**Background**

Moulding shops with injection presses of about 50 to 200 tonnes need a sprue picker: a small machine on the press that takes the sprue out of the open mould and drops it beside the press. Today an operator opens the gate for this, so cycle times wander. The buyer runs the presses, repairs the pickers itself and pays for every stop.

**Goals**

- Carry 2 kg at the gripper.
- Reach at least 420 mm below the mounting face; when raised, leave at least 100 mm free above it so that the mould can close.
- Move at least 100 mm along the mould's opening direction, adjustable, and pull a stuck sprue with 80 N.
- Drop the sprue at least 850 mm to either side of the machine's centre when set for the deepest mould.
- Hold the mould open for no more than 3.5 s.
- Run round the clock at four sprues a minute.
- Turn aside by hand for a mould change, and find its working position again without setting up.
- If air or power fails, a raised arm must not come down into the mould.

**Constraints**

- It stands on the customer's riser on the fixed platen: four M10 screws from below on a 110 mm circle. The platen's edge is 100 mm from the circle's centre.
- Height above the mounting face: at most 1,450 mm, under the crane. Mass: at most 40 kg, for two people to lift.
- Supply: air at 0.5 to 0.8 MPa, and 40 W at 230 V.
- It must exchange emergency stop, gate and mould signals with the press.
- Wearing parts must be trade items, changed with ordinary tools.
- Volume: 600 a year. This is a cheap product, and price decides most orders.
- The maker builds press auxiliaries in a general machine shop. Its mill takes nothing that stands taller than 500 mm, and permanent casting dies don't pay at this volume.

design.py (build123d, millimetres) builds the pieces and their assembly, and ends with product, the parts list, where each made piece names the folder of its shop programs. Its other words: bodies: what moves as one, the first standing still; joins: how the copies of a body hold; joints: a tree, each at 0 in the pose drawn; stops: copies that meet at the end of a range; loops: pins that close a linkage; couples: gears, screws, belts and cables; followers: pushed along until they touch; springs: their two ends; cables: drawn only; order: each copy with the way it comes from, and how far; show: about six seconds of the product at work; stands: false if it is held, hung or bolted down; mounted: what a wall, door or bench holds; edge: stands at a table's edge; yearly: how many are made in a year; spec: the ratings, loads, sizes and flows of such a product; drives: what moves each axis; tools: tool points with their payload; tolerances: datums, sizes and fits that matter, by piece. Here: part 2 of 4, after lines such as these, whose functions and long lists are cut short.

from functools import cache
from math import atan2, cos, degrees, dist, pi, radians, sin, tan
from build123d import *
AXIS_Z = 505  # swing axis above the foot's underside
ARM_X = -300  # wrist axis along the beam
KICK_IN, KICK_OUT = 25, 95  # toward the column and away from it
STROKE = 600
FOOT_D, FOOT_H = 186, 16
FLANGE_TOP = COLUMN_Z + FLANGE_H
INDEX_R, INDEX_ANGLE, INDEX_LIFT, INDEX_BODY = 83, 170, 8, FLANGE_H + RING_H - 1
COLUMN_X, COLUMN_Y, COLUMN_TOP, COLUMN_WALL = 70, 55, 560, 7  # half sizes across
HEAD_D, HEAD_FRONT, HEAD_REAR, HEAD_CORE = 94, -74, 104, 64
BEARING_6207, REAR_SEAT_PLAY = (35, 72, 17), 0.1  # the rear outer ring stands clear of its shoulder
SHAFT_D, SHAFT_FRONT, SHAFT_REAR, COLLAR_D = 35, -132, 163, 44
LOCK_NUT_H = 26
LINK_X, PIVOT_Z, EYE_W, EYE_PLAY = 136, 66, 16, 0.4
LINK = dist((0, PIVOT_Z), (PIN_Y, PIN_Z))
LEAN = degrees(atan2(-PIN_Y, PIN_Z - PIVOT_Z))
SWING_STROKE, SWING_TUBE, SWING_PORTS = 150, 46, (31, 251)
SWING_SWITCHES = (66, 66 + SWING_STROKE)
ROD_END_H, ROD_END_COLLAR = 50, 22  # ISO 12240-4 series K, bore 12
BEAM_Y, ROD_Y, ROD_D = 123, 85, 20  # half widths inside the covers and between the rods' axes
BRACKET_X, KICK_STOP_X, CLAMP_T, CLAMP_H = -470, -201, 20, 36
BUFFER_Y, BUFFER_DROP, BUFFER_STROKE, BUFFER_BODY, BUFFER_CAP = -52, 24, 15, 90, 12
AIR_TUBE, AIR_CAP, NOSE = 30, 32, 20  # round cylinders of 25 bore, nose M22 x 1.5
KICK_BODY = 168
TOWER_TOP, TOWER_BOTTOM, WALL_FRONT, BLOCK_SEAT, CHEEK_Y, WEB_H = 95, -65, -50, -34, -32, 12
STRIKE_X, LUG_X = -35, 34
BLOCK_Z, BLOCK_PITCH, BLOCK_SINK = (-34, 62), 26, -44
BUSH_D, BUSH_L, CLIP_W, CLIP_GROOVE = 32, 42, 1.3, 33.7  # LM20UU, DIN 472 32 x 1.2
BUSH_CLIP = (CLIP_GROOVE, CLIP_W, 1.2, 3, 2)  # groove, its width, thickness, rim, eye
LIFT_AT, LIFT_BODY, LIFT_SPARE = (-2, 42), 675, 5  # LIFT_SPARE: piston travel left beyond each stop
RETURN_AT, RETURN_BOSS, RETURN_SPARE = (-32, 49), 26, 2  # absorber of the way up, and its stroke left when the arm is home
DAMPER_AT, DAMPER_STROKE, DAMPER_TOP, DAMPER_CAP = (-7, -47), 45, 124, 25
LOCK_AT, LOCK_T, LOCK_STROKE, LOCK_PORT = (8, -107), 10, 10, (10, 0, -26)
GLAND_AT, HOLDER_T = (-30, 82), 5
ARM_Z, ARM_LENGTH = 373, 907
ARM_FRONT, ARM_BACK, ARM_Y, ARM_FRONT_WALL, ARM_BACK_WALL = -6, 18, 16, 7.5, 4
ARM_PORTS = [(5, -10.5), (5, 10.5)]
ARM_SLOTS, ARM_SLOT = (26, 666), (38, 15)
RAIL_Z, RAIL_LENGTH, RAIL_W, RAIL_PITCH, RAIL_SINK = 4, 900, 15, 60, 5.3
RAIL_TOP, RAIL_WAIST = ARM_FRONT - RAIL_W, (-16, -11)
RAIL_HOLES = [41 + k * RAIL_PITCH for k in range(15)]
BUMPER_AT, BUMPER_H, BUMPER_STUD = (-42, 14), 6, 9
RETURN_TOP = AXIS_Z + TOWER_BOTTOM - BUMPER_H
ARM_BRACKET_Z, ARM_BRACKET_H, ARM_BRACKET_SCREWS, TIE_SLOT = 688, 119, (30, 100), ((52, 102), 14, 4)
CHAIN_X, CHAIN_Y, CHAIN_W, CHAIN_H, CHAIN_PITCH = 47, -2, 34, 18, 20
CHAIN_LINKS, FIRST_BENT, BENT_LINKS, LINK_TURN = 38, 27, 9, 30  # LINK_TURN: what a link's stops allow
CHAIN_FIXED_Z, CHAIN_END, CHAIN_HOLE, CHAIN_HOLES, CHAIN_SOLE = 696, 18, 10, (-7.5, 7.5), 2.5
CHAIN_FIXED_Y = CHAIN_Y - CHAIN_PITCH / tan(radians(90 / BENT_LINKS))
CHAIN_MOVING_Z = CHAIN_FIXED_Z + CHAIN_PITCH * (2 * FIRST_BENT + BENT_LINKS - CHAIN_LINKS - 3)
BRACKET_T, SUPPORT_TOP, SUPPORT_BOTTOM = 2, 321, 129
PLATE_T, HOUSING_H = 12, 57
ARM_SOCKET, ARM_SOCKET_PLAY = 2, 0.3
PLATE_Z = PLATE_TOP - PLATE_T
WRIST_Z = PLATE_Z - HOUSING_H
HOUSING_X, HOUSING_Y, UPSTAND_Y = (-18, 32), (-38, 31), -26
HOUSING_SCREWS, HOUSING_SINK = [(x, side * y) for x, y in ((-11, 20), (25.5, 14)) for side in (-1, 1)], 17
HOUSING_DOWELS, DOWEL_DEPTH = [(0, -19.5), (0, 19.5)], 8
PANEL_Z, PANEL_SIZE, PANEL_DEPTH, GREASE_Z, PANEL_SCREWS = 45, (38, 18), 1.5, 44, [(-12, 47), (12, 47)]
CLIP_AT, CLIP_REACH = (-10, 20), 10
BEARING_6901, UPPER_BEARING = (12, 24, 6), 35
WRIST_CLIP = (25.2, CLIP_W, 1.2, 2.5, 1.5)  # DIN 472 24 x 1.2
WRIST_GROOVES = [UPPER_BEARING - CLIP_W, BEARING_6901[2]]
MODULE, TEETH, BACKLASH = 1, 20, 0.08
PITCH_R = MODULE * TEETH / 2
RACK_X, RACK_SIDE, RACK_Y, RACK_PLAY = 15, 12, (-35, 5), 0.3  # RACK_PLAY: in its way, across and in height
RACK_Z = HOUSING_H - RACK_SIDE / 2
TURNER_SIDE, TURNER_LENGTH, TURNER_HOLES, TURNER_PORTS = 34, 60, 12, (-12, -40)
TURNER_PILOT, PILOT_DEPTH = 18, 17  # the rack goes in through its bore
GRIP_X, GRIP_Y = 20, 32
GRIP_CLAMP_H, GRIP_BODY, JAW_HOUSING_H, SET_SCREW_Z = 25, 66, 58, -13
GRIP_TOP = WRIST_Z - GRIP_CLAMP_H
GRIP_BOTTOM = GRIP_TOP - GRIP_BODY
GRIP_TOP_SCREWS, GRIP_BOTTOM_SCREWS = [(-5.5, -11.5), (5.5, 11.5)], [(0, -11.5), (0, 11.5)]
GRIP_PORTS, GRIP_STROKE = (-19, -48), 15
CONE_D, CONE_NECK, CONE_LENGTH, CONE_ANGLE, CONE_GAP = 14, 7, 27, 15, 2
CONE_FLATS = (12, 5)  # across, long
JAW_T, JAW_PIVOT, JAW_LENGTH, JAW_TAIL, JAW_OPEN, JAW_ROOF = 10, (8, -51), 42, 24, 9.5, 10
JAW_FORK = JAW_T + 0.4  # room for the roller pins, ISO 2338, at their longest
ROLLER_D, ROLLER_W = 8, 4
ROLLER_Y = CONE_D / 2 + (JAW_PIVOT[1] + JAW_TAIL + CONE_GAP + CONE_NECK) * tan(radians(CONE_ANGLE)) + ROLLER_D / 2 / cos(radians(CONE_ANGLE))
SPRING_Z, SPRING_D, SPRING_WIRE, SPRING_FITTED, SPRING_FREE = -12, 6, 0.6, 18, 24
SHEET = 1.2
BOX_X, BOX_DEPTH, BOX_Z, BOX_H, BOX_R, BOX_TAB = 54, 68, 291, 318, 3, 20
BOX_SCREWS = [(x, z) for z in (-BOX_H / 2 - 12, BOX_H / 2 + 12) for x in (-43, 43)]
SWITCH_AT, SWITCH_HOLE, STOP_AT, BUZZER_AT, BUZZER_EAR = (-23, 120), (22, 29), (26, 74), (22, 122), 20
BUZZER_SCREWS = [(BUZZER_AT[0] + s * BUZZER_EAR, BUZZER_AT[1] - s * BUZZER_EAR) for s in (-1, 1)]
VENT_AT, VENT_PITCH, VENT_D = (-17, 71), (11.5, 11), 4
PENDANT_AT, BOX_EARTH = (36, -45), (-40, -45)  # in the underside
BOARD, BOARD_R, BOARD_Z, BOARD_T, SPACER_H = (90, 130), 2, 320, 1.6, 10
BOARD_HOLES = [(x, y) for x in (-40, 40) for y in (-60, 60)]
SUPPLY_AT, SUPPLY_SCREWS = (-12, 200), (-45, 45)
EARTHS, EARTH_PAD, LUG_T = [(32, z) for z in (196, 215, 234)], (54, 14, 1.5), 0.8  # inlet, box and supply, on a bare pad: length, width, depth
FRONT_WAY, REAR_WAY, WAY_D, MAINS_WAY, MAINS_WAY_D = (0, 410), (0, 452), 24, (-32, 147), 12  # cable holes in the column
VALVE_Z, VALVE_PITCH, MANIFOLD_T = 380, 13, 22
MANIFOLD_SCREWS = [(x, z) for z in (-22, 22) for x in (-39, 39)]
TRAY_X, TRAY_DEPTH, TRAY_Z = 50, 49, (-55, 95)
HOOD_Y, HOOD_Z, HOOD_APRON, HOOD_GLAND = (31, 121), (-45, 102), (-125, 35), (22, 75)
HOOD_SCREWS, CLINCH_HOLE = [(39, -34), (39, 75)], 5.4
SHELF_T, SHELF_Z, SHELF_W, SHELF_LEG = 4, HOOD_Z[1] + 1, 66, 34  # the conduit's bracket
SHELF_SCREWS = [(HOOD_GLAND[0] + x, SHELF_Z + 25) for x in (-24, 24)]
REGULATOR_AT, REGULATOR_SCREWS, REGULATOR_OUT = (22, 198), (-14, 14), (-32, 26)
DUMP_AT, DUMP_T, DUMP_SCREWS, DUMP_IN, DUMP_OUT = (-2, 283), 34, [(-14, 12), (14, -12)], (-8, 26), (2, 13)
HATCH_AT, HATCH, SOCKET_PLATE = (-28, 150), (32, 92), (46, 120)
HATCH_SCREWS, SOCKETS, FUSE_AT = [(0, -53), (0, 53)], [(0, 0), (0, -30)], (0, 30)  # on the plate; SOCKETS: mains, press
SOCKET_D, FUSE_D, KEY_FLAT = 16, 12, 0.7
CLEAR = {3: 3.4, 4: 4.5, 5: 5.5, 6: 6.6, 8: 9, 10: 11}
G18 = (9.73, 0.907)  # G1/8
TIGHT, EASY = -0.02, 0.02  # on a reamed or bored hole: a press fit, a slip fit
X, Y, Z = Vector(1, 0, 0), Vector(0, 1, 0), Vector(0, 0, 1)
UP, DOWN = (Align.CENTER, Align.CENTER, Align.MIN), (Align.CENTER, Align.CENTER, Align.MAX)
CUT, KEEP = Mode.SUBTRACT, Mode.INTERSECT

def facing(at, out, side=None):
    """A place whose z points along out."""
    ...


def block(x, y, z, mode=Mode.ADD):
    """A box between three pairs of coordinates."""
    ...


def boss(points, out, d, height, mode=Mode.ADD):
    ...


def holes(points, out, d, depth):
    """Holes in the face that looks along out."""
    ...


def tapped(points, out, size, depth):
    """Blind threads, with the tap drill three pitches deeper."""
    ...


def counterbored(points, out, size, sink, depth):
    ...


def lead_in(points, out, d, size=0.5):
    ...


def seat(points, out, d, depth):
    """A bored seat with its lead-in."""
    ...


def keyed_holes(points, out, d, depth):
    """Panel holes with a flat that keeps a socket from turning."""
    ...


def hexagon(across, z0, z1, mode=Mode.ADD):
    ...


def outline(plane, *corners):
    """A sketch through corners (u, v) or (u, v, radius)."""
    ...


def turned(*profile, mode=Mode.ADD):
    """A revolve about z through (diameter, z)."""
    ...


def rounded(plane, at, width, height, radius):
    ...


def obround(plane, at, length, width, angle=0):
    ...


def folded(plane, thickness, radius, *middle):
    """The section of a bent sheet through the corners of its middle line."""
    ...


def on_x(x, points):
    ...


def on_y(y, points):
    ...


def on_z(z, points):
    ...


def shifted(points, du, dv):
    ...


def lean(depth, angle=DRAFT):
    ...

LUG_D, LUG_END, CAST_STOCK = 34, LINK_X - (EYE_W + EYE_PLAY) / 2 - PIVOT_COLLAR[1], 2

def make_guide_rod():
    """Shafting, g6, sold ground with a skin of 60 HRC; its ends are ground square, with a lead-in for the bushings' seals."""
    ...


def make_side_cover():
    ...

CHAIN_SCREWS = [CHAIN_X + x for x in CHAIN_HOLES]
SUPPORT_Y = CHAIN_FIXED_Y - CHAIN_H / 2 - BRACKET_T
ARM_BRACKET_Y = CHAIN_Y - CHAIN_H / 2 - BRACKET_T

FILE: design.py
def make_chain_bracket():
    t, y, reach = BRACKET_T, ARM_BRACKET_Y, CHAIN_X + CHAIN_W / 2 + 1
    with BuildPart() as bracket:
        extrude(folded(Plane.XY, t, t, (ARM_BACK + t / 2, 14), (ARM_BACK + t / 2, y + t / 2), (reach, y + t / 2)), amount=ARM_BRACKET_H)
        extrude(outline(Plane.XZ, (ARM_BACK + 12, 0), (reach, 0), (reach, 54)), amount=20, mode=CUT)
        holes([(ARM_BACK + t, 2, z) for z in ARM_BRACKET_SCREWS], X, CLEAR[4], t)
        holes([(x, y, CHAIN_MOVING_Z + CHAIN_HOLE - ARM_Z - ARM_BRACKET_Z) for x in CHAIN_SCREWS], -Y, CLEAR[4], t)
        extrude(obround(Plane.XZ.offset(-y), *TIE_SLOT, 90), amount=-t, mode=CUT)
    return bracket.part


# ---------------------------------------------------------------- wrist
ARM_SEAT = rounded(Plane.XY.offset(PLATE_T), ((ARM_FRONT + ARM_BACK) / 2, 0), ARM_BACK - ARM_FRONT + ARM_SOCKET_PLAY, 2 * ARM_Y + ARM_SOCKET_PLAY, 1.6)


def make_foot_plate():
    """Joins arm, piston rod and wrist: a socket locates the arm, two dowels the housing. Origin in its underside."""
    (x0, x1), y0, y1 = HOUSING_X, UPSTAND_Y + 0.3, HOUSING_Y[1]
    with BuildPart() as plate:
        extrude(outline(Plane.XY, (x0, y0, 2), (x1, y0, 2), (x1, y1, 4), (LIFT_AT[0] + 12, LIFT_AT[1] + 11, 8), (x0 + 4, LIFT_AT[1] + 11, 8), (x0, y1, 10)), amount=PLATE_T)
        extrude(ARM_SEAT, amount=-ARM_SOCKET, mode=CUT)
        counterbored(on_z(0, ARM_PORTS), -Z, 6, 6.5, PLATE_T)
        holes(on_z(0, HOUSING_SCREWS), -Z, 5, PLATE_T)
        seat(on_z(0, HOUSING_DOWELS), -Z, 4 + EASY, PLATE_T)
        holes([(*LIFT_AT, PLATE_T)], Z, CLEAR[10], PLATE_T)
    return plate.part


RACK_WAY = rounded(Plane.XY.offset(HOUSING_H), (RACK_X, 0), RACK_SIDE + RACK_PLAY, 50, 3.2)
HOUSING_PANEL = rounded(Plane.YZ.offset(HOUSING_X[0]), (0, PANEL_Z), *PANEL_SIZE, 3.2)
PANEL_X = HOUSING_X[0] + PANEL_DEPTH
TURNER_SCREWS = [(x, y) for y in (-TURNER_HOLES, TURNER_HOLES) for x in (-TURNER_HOLES, TURNER_HOLES)]


def make_wrist_housing():
    """An upstand beside the foot plate takes the whole of the cylinder's face, with its pilot."""
    (x0, x1), (y0, y1), bore = HOUSING_X, HOUSING_Y, BEARING_6901[1] + TIGHT
    with BuildPart() as housing:
        extrude(rounded(Plane.XY, ((x0 + x1) / 2, (y0 + y1) / 2), x1 - x0, y1 - y0, 2), amount=HOUSING_H + PLATE_T)
        block(HOUSING_X, (UPSTAND_Y, y1), (HOUSING_H, HOUSING_H + PLATE_T), CUT)
        seat([(0, 0, HOUSING_H)], Z, bore, HOUSING_H)
        lead_in([(0, 0, 0)], -Z, bore)
        boss([(0, 0, z) for z in WRIST_GROOVES], Z, *WRIST_CLIP[:2], CUT)
        extrude(RACK_WAY, amount=-RACK_SIDE, mode=CUT)
        counterbored(on_z(0, HOUSING_SCREWS), -Z, 5, HOUSING_SINK, HOUSING_H)
        seat(on_z(HOUSING_H, HOUSING_DOWELS), Z, 4 + TIGHT, DOWEL_DEPTH + 2)
        # the cylinder's face, and the stop screw opposite
        seat([(RACK_X, y0, RACK_Z)], -Y, TURNER_PILOT, PILOT_DEPTH)
        holes(on_y(y0, shifted(TURNER_SCREWS, RACK_X, RACK_Z)), -Y, 4, UPSTAND_Y - y0)
        tapped(on_y(y0, shifted(TURNER_SCREWS[:2], RACK_X, RACK_Z)), -Y, 4, UPSTAND_Y - y0)
        tapped(on_y(y0, [CLIP_AT]), -Y, 4, 8)
        holes([(RACK_X, y1, RACK_Z)], Y, 6, 8)
        # the sunk seat of the cover, with the grease hole
        extrude(HOUSING_PANEL, amount=PANEL_DEPTH, mode=CUT)
        tapped(on_x(PANEL_X, PANEL_SCREWS), -X, 3, 6)
        holes([(x0, 0, GREASE_Z)], -X, 4, 8)
    return housing.part


def make_wrist_cover():
    """Same origin as the housing."""
    with BuildPart() as cover:
        extrude(rounded(Plane.YZ.offset(PANEL_X), (0, PANEL_Z), *(size - 0.6 for size in PANEL_SIZE), 3), amount=-SHEET)
        holes(on_x(PANEL_X, PANEL_SCREWS), X, CLEAR[3], SHEET)
        holes([(PANEL_X, 0, GREASE_Z)], X, CLEAR[4], SHEET)
    return cover.part


def pinion_section(plane):
    """Involute teeth, one gap toward +x."""
    base, tip, root = PITCH_R * cos(radians(20)), PITCH_R + MODULE, PITCH_R - 1.25 * MODULE
    unrolled = lambda r: (max(r, base) ** 2 / base**2 - 1) ** 0.5 - atan2((max(r, base) ** 2 - base**2) ** 0.5, base)
    gap = lambda r: (pi * MODULE / 2 + BACKLASH) / 2 / PITCH_R + unrolled(r) - unrolled(PITCH_R)
    point = lambda r, a: (r * cos(a), r * sin(a))
    radii, step = (base, PITCH_R, tip), 2 * pi / TEETH
    with BuildSketch(plane) as section:
        with BuildLine():
            for a in (k * step for k in range(TEETH)):
                rising, falling = ([point(r, a + offset + way * gap(r)) for r in radii] for offset, way in ((0, 1), (step, -1)))
                feet = [point(root, a + gap(base) * 0.7), point(root, a + step - gap(base) * 0.7), point(root, a + step + gap(base) * 0.7)]
                Line(feet[0], rising[0])
                ThreePointArc(*rising)
                ThreePointArc(rising[2], point(tip, a + step / 2), falling[2])
                ThreePointArc(*falling)
                Polyline(falling[0], feet[1], feet[2])
        make_face()
    return section.sketch


PINION_Z = (HOUSING_H - RACK_SIDE + 0.5, HOUSING_H - 0.5)
PINION_PROFILE = [(0, -20), (11, -20), (12, -19.5), (12, UPPER_BEARING + BEARING_6901[2]), (15, UPPER_BEARING + BEARING_6901[2]), (15, PINION_Z[0]),
                  (2 * (PITCH_R + MODULE), PINION_Z[0]), (2 * (PITCH_R + MODULE), PINION_Z[1]), (0, PINION_Z[1])]
PINION_FLAT = (5, 8)  # from the axis, length


def make_pinion_shaft():
    with BuildPart() as shaft:
        turned(*PINION_PROFILE[:6], (0, PINION_Z[0]))
        extrude(pinion_section(Plane.XY.offset(PINION_Z[0])), amount=PINION_Z[1] - PINION_Z[0])
        block((-6, 6), (-7, -PINION_FLAT[0]), (SET_SCREW_Z - PINION_FLAT[1] / 2, SET_SCREW_Z + PINION_FLAT[1] / 2), CUT)
    return shaft.part


RACK_GAPS = [(k + 0.5) * pi * MODULE for k in range(-7, 2)]


def make_rack():
    """Origin on the piston rod's axis, beside the pinion"""
    half, line, slope = RACK_SIDE / 2, PITCH_R - RACK_X, tan(radians(20))
    wide = (pi * MODULE / 2 + BACKLASH) / 2
    with BuildPart() as rack:
        block((-half, half), RACK_Y, (RACK_PLAY / 2 - half, half - RACK_PLAY / 2))
        for y in RACK_GAPS:
            extrude(outline(Plane.XY, *((line + depth, y + way * (wide - depth * slope)) for depth, way in ((-MODULE, -1), (1.25 * MODULE, -1), (1.25 * MODULE, 1), (-MODULE, 1)))), amount=half, both=True, mode=CUT)
        tapped([(0, RACK_Y[0], 0)], -Y, 5, 8)
    return rack.part


# ---------------------------------------------------------------- gripper
def make_gripper_clamp():
    """Its boss bears on the lower bearing's inner ring. Origin on top."""
    with BuildPart() as clamp:
        extrude(rounded(Plane.XY.offset(-1.5), (0, 0), GRIP_X + 2, GRIP_Y, 1.5), amount=1.5 - GRIP_CLAMP_H)
        boss([(0, 0, 0)], -Z, 15, 2)
        seat([(0, 0, 0)], Z, 12 + EASY, GRIP_CLAMP_H)
        counterbored(on_z(-1.5, GRIP_TOP_SCREWS), Z, 3, 3.5, GRIP_CLAMP_H)
        holes([(0, -GRIP_Y / 2, SET_SCREW_Z)], -Y, 5, GRIP_Y / 2 - 4)
    return clamp.part


def make_jaw_housing():
    """Origin on top."""
    y, z = JAW_PIVOT
    with BuildPart() as housing:
        extrude(outline(Plane.YZ, (-GRIP_Y / 2, -JAW_HOUSING_H, 6), (GRIP_Y / 2, -JAW_HOUSING_H, 6), (GRIP_Y / 2, 0), (-GRIP_Y / 2, 0)), amount=GRIP_X / 2, both=True)
        block((-JAW_FORK / 2, JAW_FORK / 2), (-GRIP_Y, GRIP_Y), (-JAW_HOUSING_H, -JAW_ROOF), CUT)
        holes([(0, 0, 0)], Z, CONE_D + 1, 34)
        holes(on_z(0, GRIP_BOTTOM_SCREWS), Z, CLEAR[3], JAW_ROOF)
        holes([(GRIP_X / 2, s * y, z) for s in (-1, 1)], X, 4 + TIGHT, GRIP_X)
    return housing.part


CONE_PROFILE = [(0, -CONE_LENGTH), (CONE_D - 2 * lean(CONE_LENGTH - CONE_NECK, CONE_ANGLE), -CONE_LENGTH), (CONE_D, -CONE_NECK), (CONE_D, -0.5), (CONE_D - 1, 0), (0, 0)]
ROLLER_PROFILE = [(3.05, 0), (ROLLER_D - 0.6, 0), (ROLLER_D, 0.3), (ROLLER_D, ROLLER_W - 0.3), (ROLLER_D - 0.6, ROLLER_W), (3.05, ROLLER_W)]


def make_cone():
    """Two spanner flats on the neck, above the rollers' reach"""
    across, length = CONE_FLATS
    with BuildPart() as cone:
        turned(*CONE_PROFILE)
        for side in (-1, 1):
            block((side * across / 2, side * CONE_D), (-CONE_D, CONE_D), (-length, 0), CUT)
        tapped([(0, 0, 0)], Z, 5, 8)
    return cone.part


def make_roller():
    with BuildPart() as roller:
        turned(*ROLLER_PROFILE)
    return roller.part


def jaw_point(y, z):
    """A point of the shut jaw, where it lies when the jaw is open."""
    a = radians(JAW_OPEN)
    return y * cos(a) - z * sin(a), y * sin(a) + z * cos(a)


JAW_ROLLER = (ROLLER_Y - JAW_PIVOT[0], JAW_TAIL)
JAW_TIP_HOLE = jaw_point(-2.5, 5 - JAW_LENGTH)


def make_jaw():
    """Origin at the pivot; drawn open, with its serrated face toward -y."""
    face, (ry, rz) = -JAW_PIVOT[0], JAW_ROLLER
    finger = [(*jaw_point(y, z), r) for y, z, r in ((face, -23, 1), (face, -JAW_LENGTH, 0.5), (1, -JAW_LENGTH, 2), (4, -26, 10))]
    with BuildPart() as jaw:
        with BuildSketch(Plane.YZ):
            add(outline(Plane.XY, (-3, -18, 3), *finger, (6, -8, 10), (5.5, 4, 10), (ry + 3.2, rz + 3.2, 3.1), (ry - 3.2, rz + 3.2, 3.1), (-4.5, 2, 10), (-3, -6, 6)))
            with Locations(*(jaw_point(face - 1.4, z) for z in (-27, -31, -35, -39))):
                Circle(2.1, mode=CUT)
        extrude(amount=JAW_T / 2, both=True)
        block((-ROLLER_W / 2 - 0.1, ROLLER_W / 2 + 0.1), (-10, 10), (rz - 5.5, rz + 5), CUT)
        holes([(JAW_T / 2, 0, 0)], X, 4.03, JAW_T)
        holes([(JAW_T / 2, *JAW_ROLLER)], X, 3 + TIGHT, JAW_T)
        holes([(JAW_T / 2, *JAW_TIP_HOLE)], X, 2.5, JAW_T)
        boss([(0, SPRING_FITTED / 2 - JAW_PIVOT[0], SPRING_Z)], -Y, SPRING_D + 1, 6, CUT)
        # grooves down the face leave teeth across the kick's pull
        boss([(x, *jaw_point(face - 1.4, -19)) for x in (-2.2, 2.2)], (0, *jaw_point(0, -1)), 4, JAW_LENGTH - 18, CUT)
    return jaw.part


def make_jaw_spring():
    with BuildPart() as spring:
        turned((SPRING_D - 2 * SPRING_WIRE, 0), (SPRING_D, 0), (SPRING_D, SPRING_FITTED), (SPRING_D - 2 * SPRING_WIRE, SPRING_FITTED))
    return spring.part


# ---------------------------------------------------------------- control box and valve housing
def make_control_box():
    """Open toward the column. Origin in the middle of the open side."""
    t, h, front = SHEET, BOX_H / 2, -BOX_DEPTH
    x, y, flat = BOX_X - t / 2, front + t / 2, BOX_X - BOX_R - t - 1.5
    with BuildPart() as box:
        extrude(folded(Plane.XY, t, BOX_R, (-x, -0.3), (-x, y), (x, y), (x, -0.3)), amount=h - 2 * t, both=True)
        extrude(folded(Plane.YZ, t, t, (-t / 2, -h - BOX_TAB), (-t / 2, t / 2 - h), (y, t / 2 - h), (y, h - t / 2), (-t / 2, h - t / 2), (-t / 2, h + BOX_TAB)), amount=flat, both=True)
        for side in (-1, 1):
            block((-BOX_X, BOX_X), (front + 5, -5), (side * h, side * (h - t)))
        holes(on_y(-t, BOX_SCREWS), -Y, CLEAR[5], t)
        block((SWITCH_AT[0] - SWITCH_HOLE[0] / 2, SWITCH_AT[0] + SWITCH_HOLE[0] / 2), (front, front + t), (SWITCH_AT[1] - SWITCH_HOLE[1] / 2, SWITCH_AT[1] + SWITCH_HOLE[1] / 2), CUT)
        vents = [(VENT_AT[0] + (k - (4 - row % 2) / 2) * VENT_PITCH[0], VENT_AT[1] + (row - 2) * VENT_PITCH[1]) for row in range(5) for k in range(5 - row % 2)]
        holes(on_y(front, vents), -Y, VENT_D, t)
        holes(on_y(front, [STOP_AT]), -Y, 16.2, t)
        holes(on_y(front, [BUZZER_AT]), -Y, 6, t)
        holes(on_y(front, BUZZER_SCREWS), -Y, CLEAR[3], t)
        keyed_holes([(*PENDANT_AT, -h)], -Z, SOCKET_D, t)
        holes([(*BOX_EARTH, -h)], -Z, CLEAR[4], t)
    return box.part


def make_socket_plate():
    """Wired on the bench, and screwed over the column's hatch. Origin on the column's face"""
    t = BRACKET_T
    with BuildPart() as plate:
        extrude(rounded(Plane.XZ, (0, 0), *SOCKET_PLATE, 4), amount=-t)
        holes(on_y(t, HATCH_SCREWS), Y, CLEAR[4], t)
        keyed_holes(on_y(t, SOCKETS), Y, SOCKET_D, t)
        keyed_holes(on_y(t, [FUSE_AT]), Y, FUSE_D, t)
    return plate.part


def make_conduit_bracket():
    """Holds the conduit's fixed end on the column, over the valve cover. Same origin as the tray"""
    t, (x, y) = SHELF_T, HOOD_GLAND
    with BuildPart() as bracket:
        extrude(folded(Plane.YZ.offset(x), t, t, (t / 2, SHELF_Z + SHELF_LEG), (t / 2, SHELF_Z + t / 2), (y + 25, SHELF_Z + t / 2)), amount=SHELF_W / 2, both=True)
        holes(on_y(t, SHELF_SCREWS), Y, CLEAR[5], t)
        holes([(x, y, SHELF_Z + t)], Z, 32.5, t)
    return bracket.part


def make_valve_tray():
    """Origin on the column's face, behind the manifold."""
    t, x = BRACKET_T, TRAY_X - BRACKET_T / 2
    with BuildPart() as tray:
        extrude(folded(Plane.XY.offset(TRAY_Z[0]), t, t, (-x, TRAY_DEPTH), (-x, t / 2), (x, t / 2), (x, TRAY_DEPTH)), amount=TRAY_Z[1] - TRAY_Z[0])
        holes(on_y(t, MANIFOLD_SCREWS), Y, CLEAR[4], t)
        holes([(REAR_WAY[0], t, REAR_WAY[1] - VALVE_Z)], Y, WAY_D + 6, t)
        holes(on_x(TRAY_X, HOOD_SCREWS), X, CLINCH_HOLE, 2 * TRAY_X)
    return tray.part


def make_valve_cover():
    """Same origin as the tray. The side toward the mould runs on as an apron; a notch in the roof lets it off past the gland."""
    t, (near, far), (low, top), (apron, corner) = SHEET, HOOD_Y, HOOD_Z, HOOD_APRON
    x, y, flat = TRAY_X + t / 2, far - t / 2, TRAY_X - t - 1.5
    with BuildPart() as cover:
        extrude(folded(Plane.XY.offset(low), t, t, (-x, near), (-x, y), (x, y), (x, near)), amount=top - 2 * t - low)
        extrude(folded(Plane.YZ, t, t, (near, top - t / 2), (y, top - t / 2), (y, low)), amount=flat, both=True)
        extrude(outline(Plane.YZ.offset(-TRAY_X - t), (near, apron, 8), (far - corner - 4, apron, 8), (far - 4, apron + corner, 8), (far - 4, low), (near, low)), amount=t)
        holes(on_x(TRAY_X + t, HOOD_SCREWS), X, CLEAR[4], 2 * (TRAY_X + t))
        extrude(rounded(Plane.XY.offset(top), (HOOD_GLAND[0] + 25, HOOD_GLAND[1] - 27), 100, 100, 6), amount=-t, mode=CUT)
    return cover.part


def make_relay_board():
    with BuildPart() as board:
        extrude(rounded(Plane.XY, (0, 0), *BOARD, BOARD_R), amount=BOARD_T)
        holes(on_z(BOARD_T, BOARD_HOLES), Z, 3.2, BOARD_T)
    return board.part


# ---------------------------------------------------------------- standard parts
@cache
def make_cap_screw(d, length):
    """ISO 4762"""
    head, key = {3: (5.5, 2.5), 4: (7, 3), 5: (8.5, 4), 6: (10, 5), 8: (13, 6), 10: (16, 8), 12: (18, 10)}[d]
    tip = min(0.12 * d, 0.6)
    with BuildPart() as screw:
        turned((0, -length), (d - 2 * tip, -length), (d, tip - length), (d, 0), (head, 0), (head, 0.9 * d), (head - 0.2 * d, d), (0, d))
        hexagon(key, 0.45 * d, d, CUT)
    return screw.part


@cache
def make_button_screw(d, length):
    """ISO 7380"""
    head, high, key = {3: (5.7, 1.65, 2), 4: (7.6, 2.2, 2.5), 5: (9.5, 2.75, 3)}[d]
    tip = 0.12 * d
    with BuildPart() as screw:
        turned((0, -length), (d - 2 * tip, -length), (d, tip - length), (d, 0), (head, 0), (head, 0.15 * high), (0.62 * head, high, 0.5 * d), (0, high))
        hexagon(key, 0.3 * high, high, CUT)
    return screw.part


@cache
def make_set_screw(d, length):
    """ISO 4026"""
    with BuildPart() as screw:
        turned((0, -length), (d - 1.2, -length), (d, 0.6 - length), (d, 0), (0, 0))
        hexagon(d / 2, -0.39 * length, 0, CUT)
    return screw.part


@cache
def make_nut(d, across, high, collar=0):
    """ISO 4032, ISO 4035; with a collar, ISO 7040"""
    edge = across * 0.06
    with BuildPart() as nut:
        hexagon(across, 0, high)
        turned((d, 0), (across, 0), (across * 1.16, edge), (across * 1.16, high - edge), (across, high), (d, high), mode=KEEP)
        if collar:
            turned((d, high), (across * 0.94, high), (across * 0.8, high + collar), (d, high + collar))
    return nut.part


def make_clinch_nut():
    """M4"""
    with BuildPart() as nut:
        turned((4, -0.9), (CLINCH_HOLE, -0.9), (CLINCH_HOLE, 0), (7.9, 0), (7.9, 2), (4, 2))
    return nut.part


@cache
def make_ring(bore, outside, high):
    """A washer, or one ring of a ball bearing."""
    with BuildPart() as ring:
        turned((bore, 0), (outside, 0), (outside, high), (bore, high))
    return ring.part


@cache
def make_dowel(d, length):
    """ISO 2338"""
    with BuildPart() as dowel:
        turned((0, 0), (0.8 * d, 0), (d, 0.1 * d), (d, length - 0.1 * d), (0.8 * d, length), (0, length))
    return dowel.part


def make_key(width, height, length, _):
    """DIN 6885 A"""
    with BuildPart() as key:
        extrude(obround(Plane.XY, (0, 0), length - 0.1, width), amount=height)
    return key.part


def make_circlip(groove, width, thickness, rim, eye):
    """DIN 472, in the middle of its groove."""
    inside, low, high, gap = groove - 2 * rim, (width - thickness) / 2, (width + thickness) / 2, groove / 10
    eyes = [(s * (gap + eye), ((inside / 2) ** 2 - (gap + eye) ** 2) ** 0.5) for s in (-1, 1)]
    with BuildPart() as clip:
        turned((inside, low), (groove, low), (groove, high), (inside, high))
        boss(on_z(low, eyes), Z, 2.5 * eye, thickness)
        holes(on_z(high, eyes), Z, eye, thickness)
        block((-gap, gap), (0, groove), (0, width), CUT)
    return clip.part


def make_ball_bushing():
    """LM20UU"""
    with BuildPart() as bush:
        grooves = [p for z in (5.75, 34.65) for p in ((BUSH_D, z), (30.5, z), (30.5, z + 1.6), (BUSH_D, z + 1.6))]
        turned((ROD_D + 0.02, 0.5), (ROD_D + 1, 0), (BUSH_D - 1, 0), (BUSH_D, 0.5), *grooves, (BUSH_D, BUSH_L - 0.5), (BUSH_D - 1, BUSH_L), (ROD_D + 1, BUSH_L), (ROD_D + 0.02, BUSH_L - 0.5))
    return bush.part


def make_shaft_nut():
    """Precision lock nut M35 x 1.5, for a hook spanner."""
    with BuildPart() as nut:
        turned((SHAFT_D, 0), (45, 0), (45, 1), (57, 2), (58, 3), (58, LOCK_NUT_H - 1), (56, LOCK_NUT_H), (SHAFT_D, LOCK_NUT_H))
        with Locations((0, 0, 10)), PolarLocations(29, 4, 45):
            Box(5, 6, LOCK_NUT_H, align=UP, mode=CUT)
    return nut.part


def make_spacer():
    """Hexagon spacer M3, male and female."""
    with BuildPart() as spacer:
        hexagon(5.5, 0, SPACER_H)
        boss([(0, 0, 0)], -Z, 3, 6)
        holes([(0, 0, SPACER_H)], Z, 3, 7)
    return spacer.part


@cache
def make_lever(d, stud):
    """Ratchet clamp lever; its handle points along x."""
    with BuildPart() as lever:
        turned((0, -stud), (d - 1, -stud), (d, 0.5 - stud), (d, 0), (d + 6, 0), (d + 6, 14), (d + 10, 15), (d + 11, 32, 3), (8, 37), (0, 37))
        rise = Plane(origin=(0, 0, 25), x_dir=Y, z_dir=(cos(radians(17)), 0, sin(radians(17))))
        loft([rounded(rise.offset(along), (0, 0), wide, high, 2.8) for along, wide, high in ((2, 13, 12), (40, 10, 8), (66, 13, 9), (78, 11, 7))])
    return lever.part


def make_index_body():
    """Index plunger M10 x 1; it passes the flange and is screwed into the ring, so that its pin is in shear."""
    with BuildPart() as body:
        hexagon(12, 0, 5)
        boss([(0, 0, 0)], -Z, 10, INDEX_BODY)
        holes([(0, 0, 5)], Z, 4.1, 10)
        holes([(0, 0, -2)], Z, 6.02, INDEX_BODY)
    return body.part


def make_index_pin():
    reach = FLANGE_TOP - FOOT_H + 6
    with BuildPart() as pin:
        turned((0, -reach), (5, -reach), (5.96, 0.5 - reach), (5.96, -2 - INDEX_LIFT), (4, -2 - INDEX_LIFT), (4, 5), (7, 5), (7, 11), (0, 11))
        with Locations(Location((-2.5, 0, 18.5), (0, 75, 0))):
            Torus(10.5, 1.3)
    return pin.part


def port(at, out, radius):
    """A G1/8 port on a flat of a cylinder's cap."""
    foot = Vector(at) + Vector(out) * radius
    boss([foot], out, 15, 4, CUT)
    holes([foot], out, G18[0], 7)


def make_swing_barrel():
    """Bore 40; along z from its eye, ports toward +y."""
    with BuildPart() as barrel:
        turned((0, 20), (44, 20), (48, 22), (48, 42), (SWING_TUBE, 42), (SWING_TUBE, 240), (48, 240), (48, 260), (44, 262), (30, 262), (30, 280), (16.1, 280), (16.1, 240), (40, 240), (40, 42), (0, 42))
        extrude(outline(Plane.YZ, (-12, -12, 11.9), (12, -12, 11.9), (12, 21), (-12, 21)), amount=EYE_W / 2, both=True)
        holes([(EYE_W / 2, 0, 0)], X, 12.02, EYE_W)
        for z in SWING_PORTS:
            port((0, 0, z), Y, 22.5)
    return barrel.part


def make_swing_rod():
    with BuildPart() as rod:
        end = LINK - ROD_END_H
        turned((0, 42), (39.9, 42), (39.9, 240 - SWING_STROKE), (16, 240 - SWING_STROKE), (16, end - 9), (12, end - 9), (12, end + 18), (0, end + 18))
    return rod.part


def make_rod_end():
    """M12 x 1.25 female; origin in the ball."""
    with BuildPart() as end:
        turned((0, -ROD_END_H), (ROD_END_COLLAR, -ROD_END_H), (ROD_END_COLLAR, 6 - ROD_END_H), (17.5, 8 - ROD_END_H), (17.5, -20), (11, -12), (0, -12))
        boss([(-6, 0, 0)], X, 32, 12)
        Sphere(11.15, mode=CUT)
        holes([(0, 0, -ROD_END_H)], -Z, 12, 22)
    return end.part


def make_rod_end_ball():
    with BuildPart() as ball:
        Sphere(11.1)
        Box(EYE_W, 30, 30, mode=KEEP)
        holes([(EYE_W, 0, 0)], X, 12.1, 2 * EYE_W)
    return ball.part


def make_round_barrel(length, stroke, front_port):
    """Bore 25; the body stands on z = 0, the nose points down, the rear port toward -x."""
    rear = length - 20
    with BuildPart() as barrel:
        turned((10.1, -NOSE), (21, -NOSE), (22, 0.5 - NOSE), (22, 0), (AIR_CAP, 0), (AIR_CAP, 22), (AIR_TUBE, 22), (AIR_TUBE, rear), (AIR_CAP, rear), (AIR_CAP, length - 1.5), (AIR_CAP - 3, length),
               (0, length), (0, rear), (25, rear), (25, rear - stroke - 10), (10.1, rear - stroke - 10))
        port((0, 0, 11), front_port, 14.5)
        port((0, 0, length - 10), -X, 14.5)
    return barrel.part

def make_round_rod(piston, tip):
    """The piston's top and the rod's end, in the barrel's coordinates."""
    with BuildPart() as rod:
        turned((0, tip), (9, tip), (10, tip + 0.5), (10, piston - 10), (24.9, piston - 10), (24.9, piston), (0, piston))
    return rod.part


@cache
def make_absorber(d, length, stroke, rod):
    """Threaded all along, from z = 0 down."""
    with BuildPart() as body:
        turned((0, -length), (d - 2, -length), (d, 1 - length), (d, -1), (d - 2, 0), (rod + 0.1, 0), (rod + 0.1, -stroke - 8), (d / 2 + 2, -stroke - 8), (d / 2 + 2, -stroke - 8.5), (0, -stroke - 8.5))
    return body.part


@cache
def make_plunger(cap, high, stroke, rod):
    with BuildPart() as plunger:
        turned((0, -8), (rod, -8), (rod, stroke), (cap, stroke), (cap, stroke + high, cap / 4), (0, stroke + high))
    return plunger.part


def make_bumper():
    with BuildPart() as bumper:
        turned((0, 1), (16, 1), (15, BUMPER_H, 1.5), (0, BUMPER_H))
    return bumper.part


def make_bumper_stud():
    with BuildPart() as stud:
        turned((0, -BUMPER_STUD), (6, -BUMPER_STUD), (6, 0), (16, 0), (16, 1), (0, 1))
    return stud.part


def make_lock_body():
    """Pin cylinder of 16 bore, nose M14 x 1.5; the pin leaves along z from z = 0, the port is toward +x."""
    with BuildPart() as body:
        turned((6.1, 0), (13, 0), (14, -0.5), (14, -21), (22, -21), (22, -54), (4.1, -54), (4.1, -51), (16, -51), (16, -31), (6.1, -31))
        boss([LOCK_PORT], X, 9, 3, CUT)
        holes([LOCK_PORT], X, 5, 5)
    return body.part


def make_lock_pin():
    with BuildPart() as pin:
        turned((0, 12), (5, 12), (6, 11.5), (6, -31), (15.9, -31), (15.9, -51 + LOCK_STROKE), (4, -51 + LOCK_STROKE), (4, -55), (16, -55), (16, -61, 2), (0, -61))
    return pin.part


def make_turner_body():
    """Compact cylinder 20 x 20; the rod leaves along z from z = 0, the ports are toward +y."""
    half = TURNER_SIDE / 2
    with BuildPart() as body:
        extrude(rounded(Plane.XY, (0, 0), TURNER_SIDE, TURNER_SIDE, 2.5), amount=-TURNER_LENGTH)
        for side in (-1, 1):
            block((side * half, side * (half - 3)), (-2, 2), (0, -TURNER_LENGTH), CUT)
        holes(on_z(-TURNER_LENGTH, TURNER_SCREWS), -Z, 7.5, 5)
        holes(on_z(0, TURNER_SCREWS), Z, CLEAR[4], TURNER_LENGTH)
        holes([(0, 0, -TURNER_LENGTH)], -Z, 21, 2)
        holes([(0, 0, -16)], Z, 20, 30)
        boss([(0, 0, 0)], Z, TURNER_PILOT - 0.03, 2)
        holes([(0, 0, 2)], Z, 8.1, 18)
        holes([(0, half, z) for z in TURNER_PORTS], Y, 5, 5)
    return body.part


def make_turner_rod():
    out = RACK_Y[0] - HOUSING_Y[0]
    with BuildPart() as rod:
        turned((0, -46), (19.9, -46), (19.9, -36), (8, -36), (8, out), (5, out), (5, out + 6), (0, out + 6))
    return rod.part


def make_grip_body():
    """Block cylinder 16 x 15; from z = 0 down, ports toward -y."""
    with BuildPart() as body:
        extrude(rounded(Plane.XY, (0, 0), GRIP_X, GRIP_Y, 1.5), amount=-GRIP_BODY)
        block((GRIP_X / 2 - 3, GRIP_X / 2), (8, 12), (0, -GRIP_BODY), CUT)
        block((-GRIP_X / 2, 1 - GRIP_X / 2), (-9, 9), (0, -GRIP_BODY), CUT)
        holes([(0, 0, -16)], Z, 16, GRIP_STROKE + 10)
        holes([(0, 0, -GRIP_BODY)], -Z, 6.1, 30)
        holes(on_z(0, GRIP_TOP_SCREWS), Z, 3, 7)
        holes(on_z(-GRIP_BODY, GRIP_BOTTOM_SCREWS), -Z, 3, 7)
        holes([(0, -GRIP_Y / 2, z) for z in GRIP_PORTS], -Y, 5, 5)
    return body.part


def make_grip_rod():
    end = -GRIP_BODY - CONE_GAP
    with BuildPart() as rod:
        turned((0, end - 6), (5, end - 6), (5, end), (6, end), (6, -26), (15.9, -26), (15.9, -16), (0, -16))
    return rod.part


def make_throttle():
    """Exhaust throttle G1/8; the 6 mm tube leaves along x, 12 above the seat."""
    with BuildPart() as throttle:
        turned((0, -6), (G18[0], -6), (G18[0], 0), (12, 0), (13, 5), (13, 19), (9, 19), (9, 22), (4, 22), (4, 26), (8, 26), (8, 31), (0, 31))
        hexagon(12, 0, 5)
        boss([(0, 0, 12)], X, 11.5, 20)
        holes([(20, 0, 12)], X, 6.2, 12)
    return throttle.part


def make_wrist_throttle():
    """Exhaust throttle M5; the 4 mm tube leaves along x, 9 above the seat."""
    with BuildPart() as throttle:
        turned((0, -4), (5, -4), (5, 0), (8, 0), (9, 3), (9, 15), (6, 15), (6, 17), (3, 17), (3, 20), (5, 20), (5, 24), (0, 24))
        hexagon(8, 0, 3)
        boss([(0, 0, 9)], X, 8.5, 16)
        holes([(16, 0, 9)], X, 4.2, 10)
    return throttle.part


def make_fitting():
    """Push-in fitting M5 for 4 mm tube."""
    with BuildPart() as fitting:
        hexagon(7, 0, 4)
        turned((2, -4), (5, -4), (5, 0), (7, 0), (7.5, 4), (7.5, 12), (4.2, 12), (4.2, 3), (2, 3))
    return fitting.part


REED = (8, 8, 24)


def make_reed_switch():
    with BuildPart() as switch:
        Box(*REED, align=(Align.MIN, Align.CENTER, Align.CENTER))
    return switch.part


@cache
def make_switch_band(tube):
    """Round the tube and over the switch, which lies toward +x."""
    with BuildPart() as band:
        for wall, mode in ((0.5, Mode.ADD), (0, CUT)):
            r, top, half = tube / 2 + wall, tube / 2 + REED[0] + wall, REED[1] / 2 + wall
            with BuildSketch() as loop:
                Circle(r)
                Polygon((0.6 * r, -0.78 * r), (top, -half), (top, half), (0.6 * r, 0.78 * r), align=None)
            extrude(loop.sketch, amount=4, both=True, mode=mode)
    return band.part


def make_slot_switch():
    with BuildPart() as switch:
        block((0, 4), (-2, 2), (-11, 11))
    return switch.part


TIED_TUBE, TIED_WIRE = (-AIR_TUBE / 2 - 3.3, 0), (-AIR_TUBE / 2 - 1, -6)


def make_cable_tie():
    with BuildPart() as tie:
        for wall, mode in ((1, Mode.ADD), (0, CUT)):
            with BuildSketch() as loop:
                Circle(AIR_TUBE / 2 + wall)
                Polygon(*((x - wall, y + wall * (1 if y > 0 else -1)) for x, y in ((-8, -12), (-8, 12), (TIED_TUBE[0] - 3.6, 3), (TIED_TUBE[0] - 3.6, -3), (TIED_WIRE[0] - 2, -8.6))), align=None)
            extrude(loop.sketch, amount=1.75, both=True, mode=mode)
        block((TIED_TUBE[0] - 9, TIED_TUBE[0] - 4), (-2.5, 2.5), (-2.5, 2.5))
    return tie.part


def make_tube_tie():
    """Round a bundle of tubes along z."""
    with BuildPart() as tie:
        turned((13.4, -1.75), (15.4, -1.75), (15.4, 1.75), (13.4, 1.75))
        block((7, 11.5), (-2.5, 2.5), (-2.5, 2.5))
    return tie.part


def make_lead_clip():
    """For a 3 mm lead along y; the screw is at the origin."""
    with BuildPart() as clip:
        block((-4.5, CLIP_REACH), (-4.5, 4.5), (0, 1.5))
        boss([(CLIP_REACH, -4.5, 2.5)], Y, 5, 9)
        holes([(CLIP_REACH, 4.5, 2.5)], Y, 3.1, 9)
        holes([(0, 0, 1.5)], Z, CLEAR[4], 1.5)
    return clip.part


def rail_section(play=0):
    half, (a, b) = RAIL_W / 2 + play, RAIL_WAIST
    side = [(ARM_FRONT + play, half), (b - play, half), (b - play, half - 2), (a + play, half - 2), (a + play, half), (RAIL_TOP + 1 - play, half), (RAIL_TOP - play, half - 1)]
    return outline(Plane.XY, *side, *((x, -y) for x, y in side[::-1]))


def make_rail():
    """Size 15 profile rail."""
    with BuildPart() as rail:
        extrude(rail_section(), amount=RAIL_LENGTH)
        holes([(RAIL_TOP, 0, z - RAIL_Z) for z in RAIL_HOLES], -X, 7.5, RAIL_SINK)
        holes([(RAIL_TOP, 0, z - RAIL_Z) for z in RAIL_HOLES], -X, CLEAR[4], RAIL_W)
    return rail.part


RAIL_BLOCK_HOLES = [(y, z) for z in (-BLOCK_PITCH / 2, BLOCK_PITCH / 2) for y in (-BLOCK_PITCH / 2, BLOCK_PITCH / 2)]


def make_rail_block():
    with BuildPart() as runner:
        block((BLOCK_SEAT, ARM_FRONT - 4.3), (-17, 17), (-20, 20))
        block((BLOCK_SEAT + 1, ARM_FRONT - 4.3), (-16.5, 16.5), (-30.5, 30.5))
        extrude(rail_section(0.04), amount=40, both=True, mode=CUT)
        holes(on_x(BLOCK_SEAT, RAIL_BLOCK_HOLES), -X, 4, 5.5)
    return runner.part


def chain_cheek(x, length, eye, pin):
    """One layer of a link's side: round about its own hinge at z = 0, and cut clear of the neighbour's at the other end."""
    h = CHAIN_H / 2
    with BuildSketch(Plane.YZ.offset(x)) as cheek:
        Rectangle(CHAIN_H, length - 3.6 * pin, align=(Align.CENTER, Align.MIN))
        if eye:
            Circle(h)
        if pin:
            with Locations((0, length)):
                Circle(h + 0.2, mode=CUT)
    return cheek.sketch


def chain_link(length, eye, pin):
    """Along z from its eye to its pin; the chain bends toward +y."""
    h, w, plate, gap = CHAIN_H / 2, CHAIN_W / 2, 1.7, 0.2
    inside, stop = w - 2 * plate - gap, h * tan(radians(LINK_TURN / 2)) + gap
    with BuildPart() as link:
        extrude(outline(Plane.YZ, (-h, gap * eye), (0, gap * eye), (h, stop * eye), (h, length - stop * pin), (0, length - gap * pin), (-h, length - gap * pin)), amount=inside - gap)
        block((0, inside - 1.2), (1.5 - h, h - 1.5), (0, length), CUT)
        if eye and pin:
            for z in ((0, 7), (13, length)):
                block((0, inside - 2), (0, h), z, CUT)
        extrude(chain_cheek(w - plate, length, eye, pin), amount=plate)
        extrude(mirror(chain_cheek(inside, length, pin, eye), Plane.XY.offset(length / 2), mode=Mode.PRIVATE), amount=plate, dir=X)
        block((inside - 1, w), (-h, h), ((h + gap) * eye, length - (h + gap) * pin))
        if eye:
            holes([(w, 0, 0)], X, 6.1, plate)
        if pin:
            boss([(inside, 0, length)], X, 6, w - inside)
        mirror(about=Plane.YZ)
    return link.part


def make_chain_link():
    return chain_link(CHAIN_PITCH, True, True)


def make_chain_end(fixed):
    """The fixed end is bolted through its outer wall, the moving end through its inner one; the other wall is left open."""
    side, z = (-1, CHAIN_HOLE) if fixed else (1, CHAIN_END - CHAIN_HOLE)
    wall = side * CHAIN_H / 2
    with BuildPart() as end:
        add(chain_link(CHAIN_END, not fixed, fixed))
        block((-12, 12), (0, -wall), (0, CHAIN_END), CUT)
        block((-13, 13), (wall, wall - side * CHAIN_SOLE), (z - 5, z + 5))
        holes([(x, wall, z) for x in CHAIN_HOLES], Y * side, CLEAR[4], CHAIN_SOLE)
    return end.part


def make_wall_grommet(hole):
    """Round, for the column's wall, whose outside is at z = 0."""
    with BuildPart() as grommet:
        turned((hole - 4, 2), (hole + 4, 2, 0.8), (hole + 4, 0), (hole, 0), (hole, -COLUMN_WALL), (hole + 2, -COLUMN_WALL), (hole - 1, -COLUMN_WALL - 2), (hole - 4, -COLUMN_WALL - 2))
    return grommet.part


def make_grommet():
    """Oval, for the arm's back wall, whose outside is at z = 0."""
    length, width = ARM_SLOT
    with BuildPart() as grommet:
        for z, high, lip in ((0, 1.2, 3), (-ARM_BACK_WALL, ARM_BACK_WALL, 0), (-ARM_BACK_WALL - 0.8, 0.8, 1.6)):
            extrude(obround(Plane.XY.offset(z), (0, 0), length + lip, width + lip), amount=high)
        extrude(obround(Plane.XY, (0, 0), length - 2, width - 2), amount=6, both=True, mode=CUT)
    return grommet.part


def make_conduit_gland():
    """M32 x 1.5, for 34 mm corrugated conduit."""
    with BuildPart() as gland:
        hexagon(38, 0, 6)
        turned((0, -11), (32, -11), (32, 0), (38, 0), (38, 8), (41, 9), (41, 22), (39, 24), (0, 24))
        holes([(0, 0, 24)], Z, 26, 40)
        holes([(0, 0, 24)], Z, 35, 14)
    return gland.part


def make_manifold():
    """Five stations; z away from the column, y down."""
    with BuildPart() as manifold:
        block((-44, 44), (-30, 30), (0, MANIFOLD_T))
        holes(on_z(MANIFOLD_T, MANIFOLD_SCREWS), Z, CLEAR[4], MANIFOLD_T)
        boss([(0, 30, 11)], Y, 15, 14)
        holes([(0, 44, 11)], Y, 8.2, 14)
        boss([(x, 30, 11) for x in (-22, 22)], Y, 13, 20)  # silencers
        boss([(30, -30, 11)], -Y, 8, 10)
        holes([(30, -40, 11)], -Y, 4.2, 9)
    return manifold.part


VALVE_H, VALVE_PORT = 40, 9


@cache
def make_valve(tube):
    with BuildPart() as valve:
        block((-6, 6), (-28, 28), (0, 28))
        for way in (-1, 1):
            block((-5.5, 5.5), (way * 28, way * 52), (2, 26))
        boss([(0, y, 28) for y in (-VALVE_PORT, VALVE_PORT)], Z, 11, VALVE_H - 28)
        holes([(0, y, VALVE_H) for y in (-VALVE_PORT, VALVE_PORT)], Z, tube + 0.2, 11)
    return valve.part


def make_dump_valve():
    """Origin on the column's face; air comes in from below and leaves on top, the coil is toward +x."""
    with BuildPart() as valve:
        block((-20, 20), (0, DUMP_T), (-18, 18))
        block((20, 48), (5, 27), (-11, 11))
        boss([(0, DUMP_T, 0)], Y, 13, 20)  # silencer
        for at, side in ((DUMP_IN, -1), (DUMP_OUT, 1)):
            boss([(*at, 18 * side)], Z * side, 15, 12)
            holes([(*at, 30 * side)], Z * side, 8.2, 11)
        holes(on_y(DUMP_T, DUMP_SCREWS), Y, CLEAR[4], DUMP_T)
    return valve.part


def make_regulator():
    """Filter regulator G1/4 with bracket and gauge; origin on the column's face."""
    with BuildPart() as unit:
        block((-20, 20), (0, 2), (-20, 40))
        block((-20, 20), (2, 46), (-20, 20))
        with Locations((0, 26, 0)):
            Cylinder(9, 55, align=UP)
            with Locations((0, 0, 30)):
                Cone(10, 15, 25, align=UP)
            Cylinder(17, 70, align=DOWN)
            Cylinder(4, 80, align=DOWN)
        boss([(0, 46, 0)], Y, 40, 20)
        boss([(-20, 26, 0)], -X, 12, 12)  # elbow
        boss([(*REGULATOR_OUT, -8)], Z, 15, 28)
        holes([(*REGULATOR_OUT, 20)], Z, 8.2, 13)
        holes([(20, 26, 0)], X, 13.16, 11)
        holes([(x, 2, 32) for x in REGULATOR_SCREWS], Y, CLEAR[4], 2)
    return unit.part


def make_power_supply():
    """z away from the column, terminals toward +y."""
    with BuildPart() as supply:
        block((-25.5, 25.5), (-39, 27), (0, 28))
        block((-22, 22), (27, 39), (0, 16))
        block((-8, 8), (-50, 50), (0, 1))
        holes([(0, y, 1) for y in SUPPLY_SCREWS], Z, CLEAR[4], 1)
    return supply.part


def make_mains_switch():
    w, h = SWITCH_HOLE[0] / 2, SWITCH_HOLE[1] / 2
    with BuildPart() as switch:
        extrude(rounded(Plane.XY, (0, 0), 27, 33, 1.5), amount=2.5)
        extrude(outline(Plane.YZ, (-12, 2), (12, 2), (12, 8), (0, 4.5), (-12, 4)), amount=9.5, both=True)
        block((0.1 - w, w - 0.1), (0.1 - h, h - 0.1), (-18, 0))
        for side in (-1, 1):
            extrude(outline(Plane.YZ, (side * (h - 0.2), -SHEET), (side * (h + 0.5), -SHEET), (side * (h - 0.2), -9)), amount=4, both=True)
            for y in (-6, 6):
                block((side * 5.5 - 3, side * 5.5 + 3), (y - 0.4, y + 0.4), (-26, -18))
    return switch.part


def make_stop_button():
    """For a 16 mm hole."""
    with BuildPart() as button:
        turned((0, -30), (14, -30), (14, -12), (16, -12), (16, 0), (20, 0), (20, 6), (14, 7), (14, 12), (18, 13), (18, 24, 4), (0, 25))
    return button.part


def make_buzzer():
    reach = BUZZER_EAR * 2**0.5
    with BuildPart() as buzzer:
        Cylinder(20, 16, align=UP)
        extrude(obround(Plane.XY, (0, 0), 2 * reach + 8, 8, 45), amount=4)
        holes([(s * BUZZER_EAR, s * BUZZER_EAR, 4) for s in (-1, 1)], Z, CLEAR[3], 4)
    return buzzer.part


@cache
def make_socket():
    """Round panel socket, M16 x 1 with a flat."""
    with BuildPart() as socket:
        turned((0, -14), (11, -14), (11, -9), (16, -9), (16, 0), (19, 0), (19, 2), (16, 2), (16, 8), (12, 8), (12, 1), (0, 1))
        block((SOCKET_D / 2 - KEY_FLAT, SOCKET_D), (-SOCKET_D, SOCKET_D), (-9, 0), CUT)
    return socket.part


def make_fuse_holder():
    """M12 x 1 with a flat, for a 5 x 20 fuse behind a slotted cap."""
    with BuildPart() as holder:
        turned((0, -30), (10, -30), (10, -10), (12, -10), (12, 0), (15, 0), (15, 3), (12, 3), (12, 10, 1), (0, 10))
        block((-6, 6), (-0.6, 0.6), (8, 10), CUT)
        block((FUSE_D / 2 - KEY_FLAT, FUSE_D), (-FUSE_D, FUSE_D), (-10, 0), CUT)
    return holder.part


def make_plug():
    with BuildPart() as plug:
        turned((16, 2.5), (19, 2.5), (19, 32, 2), (10, 36), (7, 78), (0, 78), (0, 8), (16, 8))
    return plug.part


# ---------------------------------------------------------------- places
AXIS = Location((0, 0, AXIS_Z))
CARRIAGE = Location((ARM_X, 0, AXIS_Z))
ARM = Location((ARM_X, 0, ARM_Z))
HOUSING = Location((ARM_X, 0, WRIST_Z))
GRIPPER = Location((ARM_X, 0, GRIP_TOP))
JAWS = Location((ARM_X, 0, GRIP_BOTTOM))
JAW_PLACES = [JAWS * Location((0, 0, 0), (0, 0, turn)) * Location((0, *JAW_PIVOT)) for turn in (0, 180)]
BOX = Location((0, -COLUMN_Y, BOX_Z))
VALVES = Location((0, COLUMN_Y, VALVE_Z))
MANIFOLD = VALVES * facing((0, BRACKET_T, 0), Y)
VALVE_PLACES = [MANIFOLD * Location(((k - 2) * VALVE_PITCH, 0, MANIFOLD_T)) for k in range(5)]  # wrist, grip, vertical, kick, swing
SWING_CYLINDER = Location((LINK_X, 0, PIVOT_Z), (LEAN, 0, 0))
KICK_CYLINDER = facing((BRACKET_X - CLAMP_T / 2, 0, AXIS_Z), -X, -Z)
LIFT_CYLINDER = CARRIAGE * Location((*LIFT_AT, WEB_H))
KICK_PISTON, KICK_TIP = KICK_BODY - 20 - KICK_OUT, BRACKET_X - CLAMP_T / 2 - (ARM_X + WALL_FRONT + 14)
LIFT_TIP = PLATE_Z - 8 - AXIS_Z - WEB_H
OUTER_ABSORBER = facing((ARM_X + STRIKE_X - KICK_OUT - BUFFER_CAP, BUFFER_Y, AXIS_Z), X)
INNER_ABSORBER = facing((KICK_STOP_X - CLAMP_T / 2 - KICK_IN - BUFFER_CAP, BUFFER_Y, AXIS_Z - BUFFER_DROP), X)
DAMPER = CARRIAGE * Location((*DAMPER_AT, DAMPER_TOP))
RETURN_ABSORBER = facing((ARM_X + RETURN_AT[0], RETURN_AT[1], RETURN_TOP + BUFFER_CAP + RETURN_SPARE), -Z)
BUMPER = Location((ARM_X + BUMPER_AT[0], BUMPER_AT[1], RETURN_TOP))
PIVOT = facing((LUG_END, 0, PIVOT_Z), X)
LOCK = CARRIAGE * facing((LOCK_AT[0], CHEEK_Y + 2, LOCK_AT[1]), Y)
TURNER = HOUSING * facing((RACK_X, HOUSING_Y[0], RACK_Z), Y)
CHAIN_FOOT = Location((ARM_X + CHAIN_X, CHAIN_FIXED_Y, CHAIN_FIXED_Z))
KICK_TIES = [KICK_CYLINDER * Location((0, 0, z), (0, 0, 25)) for z in (58, 98)]
GLANDS = [VALVES * Location((*HOOD_GLAND, SHELF_Z + SHELF_T)), CARRIAGE * Location((*GLAND_AT, TOWER_TOP + HOLDER_T))]
THROTTLES = [*(SWING_CYLINDER * facing((0, 22.5, z), Y, way) for z, way in zip(SWING_PORTS, (-X, -X))),
             *(KICK_CYLINDER * facing((-14.5, 0, z), -X, way) for z, way in ((11, -Z), (KICK_BODY - 10, -Z))),
             LIFT_CYLINDER * facing((14.5, 0, 11), X, Y), LIFT_CYLINDER * facing((-14.5, 0, LIFT_BODY - 10), -X, -Z)]
WRIST_THROTTLES = [TURNER * facing((0, TURNER_SIDE / 2, z), Y) for z in TURNER_PORTS]
FITTINGS = [LOCK * facing(LOCK_PORT, X), *(GRIPPER * facing((0, -GRIP_Y / 2, z), -Y) for z in GRIP_PORTS)]
LEAD_CLIP = HOUSING * facing((CLIP_AT[0], HOUSING_Y[0], CLIP_AT[1]), -Y)
BUNDLE_TIES = [facing(at, heading, Y.cross(Vector(heading))) for at, heading in (((-291, -87, 585), (0.75, -0.3, 0.6)), ((-268, -103, 614), (0.45, -0.3, 0.85)))]
LOOP_TIES = [facing((-402, 35.5, 408), -X, -Z), facing((-456, 25.5, 480), Z, -X)]
SWING_SWITCH_PLACES = [SWING_CYLINDER * Location((0, 0, z), (0, 0, 130)) for z in SWING_SWITCHES]
UP_SWITCH = LIFT_CYLINDER * Location((0, 0, LIFT_BODY - 33), (0, 0, 225))
REED_PLACES = [*(place * Location((SWING_TUBE / 2, 0, 0)) for place in SWING_SWITCH_PLACES), UP_SWITCH * Location((AIR_TUBE / 2, 0, 0))]
GRIP_SWITCH = GRIPPER * Location((GRIP_X / 2 - 3, 10, -30))
BOARD_PLACE = facing((0, -COLUMN_Y - SPACER_H, BOARD_Z), -Y)
SUPPLY = facing((SUPPLY_AT[0], -COLUMN_Y, SUPPLY_AT[1]), -Y)
REGULATOR = Location((REGULATOR_AT[0], COLUMN_Y, REGULATOR_AT[1]))
DUMP = Location((DUMP_AT[0], COLUMN_Y, DUMP_AT[1]))
HATCH_PLACE = Location((HATCH_AT[0], COLUMN_Y, HATCH_AT[1]))
MAINS_SOCKET, PRESS_SOCKET, FUSE = (HATCH_PLACE * facing(p, Y) for p in on_y(BRACKET_T, [*SOCKETS, FUSE_AT]))
PENDANT = BOX * facing((*PENDANT_AT, -BOX_H / 2), -Z)
BOX_LUG = BOX * Location((*BOX_EARTH, SHEET - BOX_H / 2))
EARTH_LUGS = [facing(p, -Y) for p in on_y(EARTH_PAD[2] - COLUMN_Y, EARTHS)]
PANEL = lambda at, inset=0, out=-Y: BOX * facing((at[0], inset - BOX_DEPTH, at[1]), out)


def link_turn(k, down=0):
    """The angle between link k and the one before it, when the arm is so far down."""
    first = FIRST_BENT - down / (2 * CHAIN_PITCH)
    return 180 / BENT_LINKS * max(0, min(1, k - first + 1, first + BENT_LINKS - k))


CHAIN_PLACES = [CHAIN_FOOT, CHAIN_FOOT * Location((0, 0, CHAIN_END))]  # fixed end, links, moving end
for k in range(2, CHAIN_LINKS + 2):
    CHAIN_PLACES.append(CHAIN_PLACES[-1] * Location((0, 0, CHAIN_PITCH), (-link_turn(k), 0, 0)))
ROLLING = range(FIRST_BENT - STROKE // (2 * CHAIN_PITCH), FIRST_BENT + BENT_LINKS - 1)  # the links that pass through the bend


def each(base, points, out, part):
    return [base * facing(p, out) * part for p in points]


if __name__ == "__main__":
    HERE = Location()
    cap, button, nut, ring = make_cap_screw, make_button_screw, make_nut, make_ring
    guide_rod, side_cover, bushing, circlip, runner, spacer, tie = make_guide_rod(), make_side_cover(), make_ball_bushing(), make_circlip(*BUSH_CLIP), make_rail_block(), make_spacer(), make_cable_tie()
    throttle, fitting, gland, jaw, roller, chain, reed = make_throttle(), make_fitting(), make_conduit_gland(), make_jaw(), make_roller(), make_chain_link(), make_reed_switch()
    swing_bearings = [(HEAD_FRONT, 0, 0), (HEAD_REAR - BEARING_6207[2], 0, 0)]
    wrist_bearings = [(0, 0, UPPER_BEARING), (0, 0, 0)]
    chain_bolts = [(ARM_X + x, y, z + CHAIN_HOLE) for y, z in ((SUPPORT_Y, CHAIN_FIXED_Z), (ARM_BRACKET_Y, CHAIN_MOVING_Z)) for x in CHAIN_SCREWS]
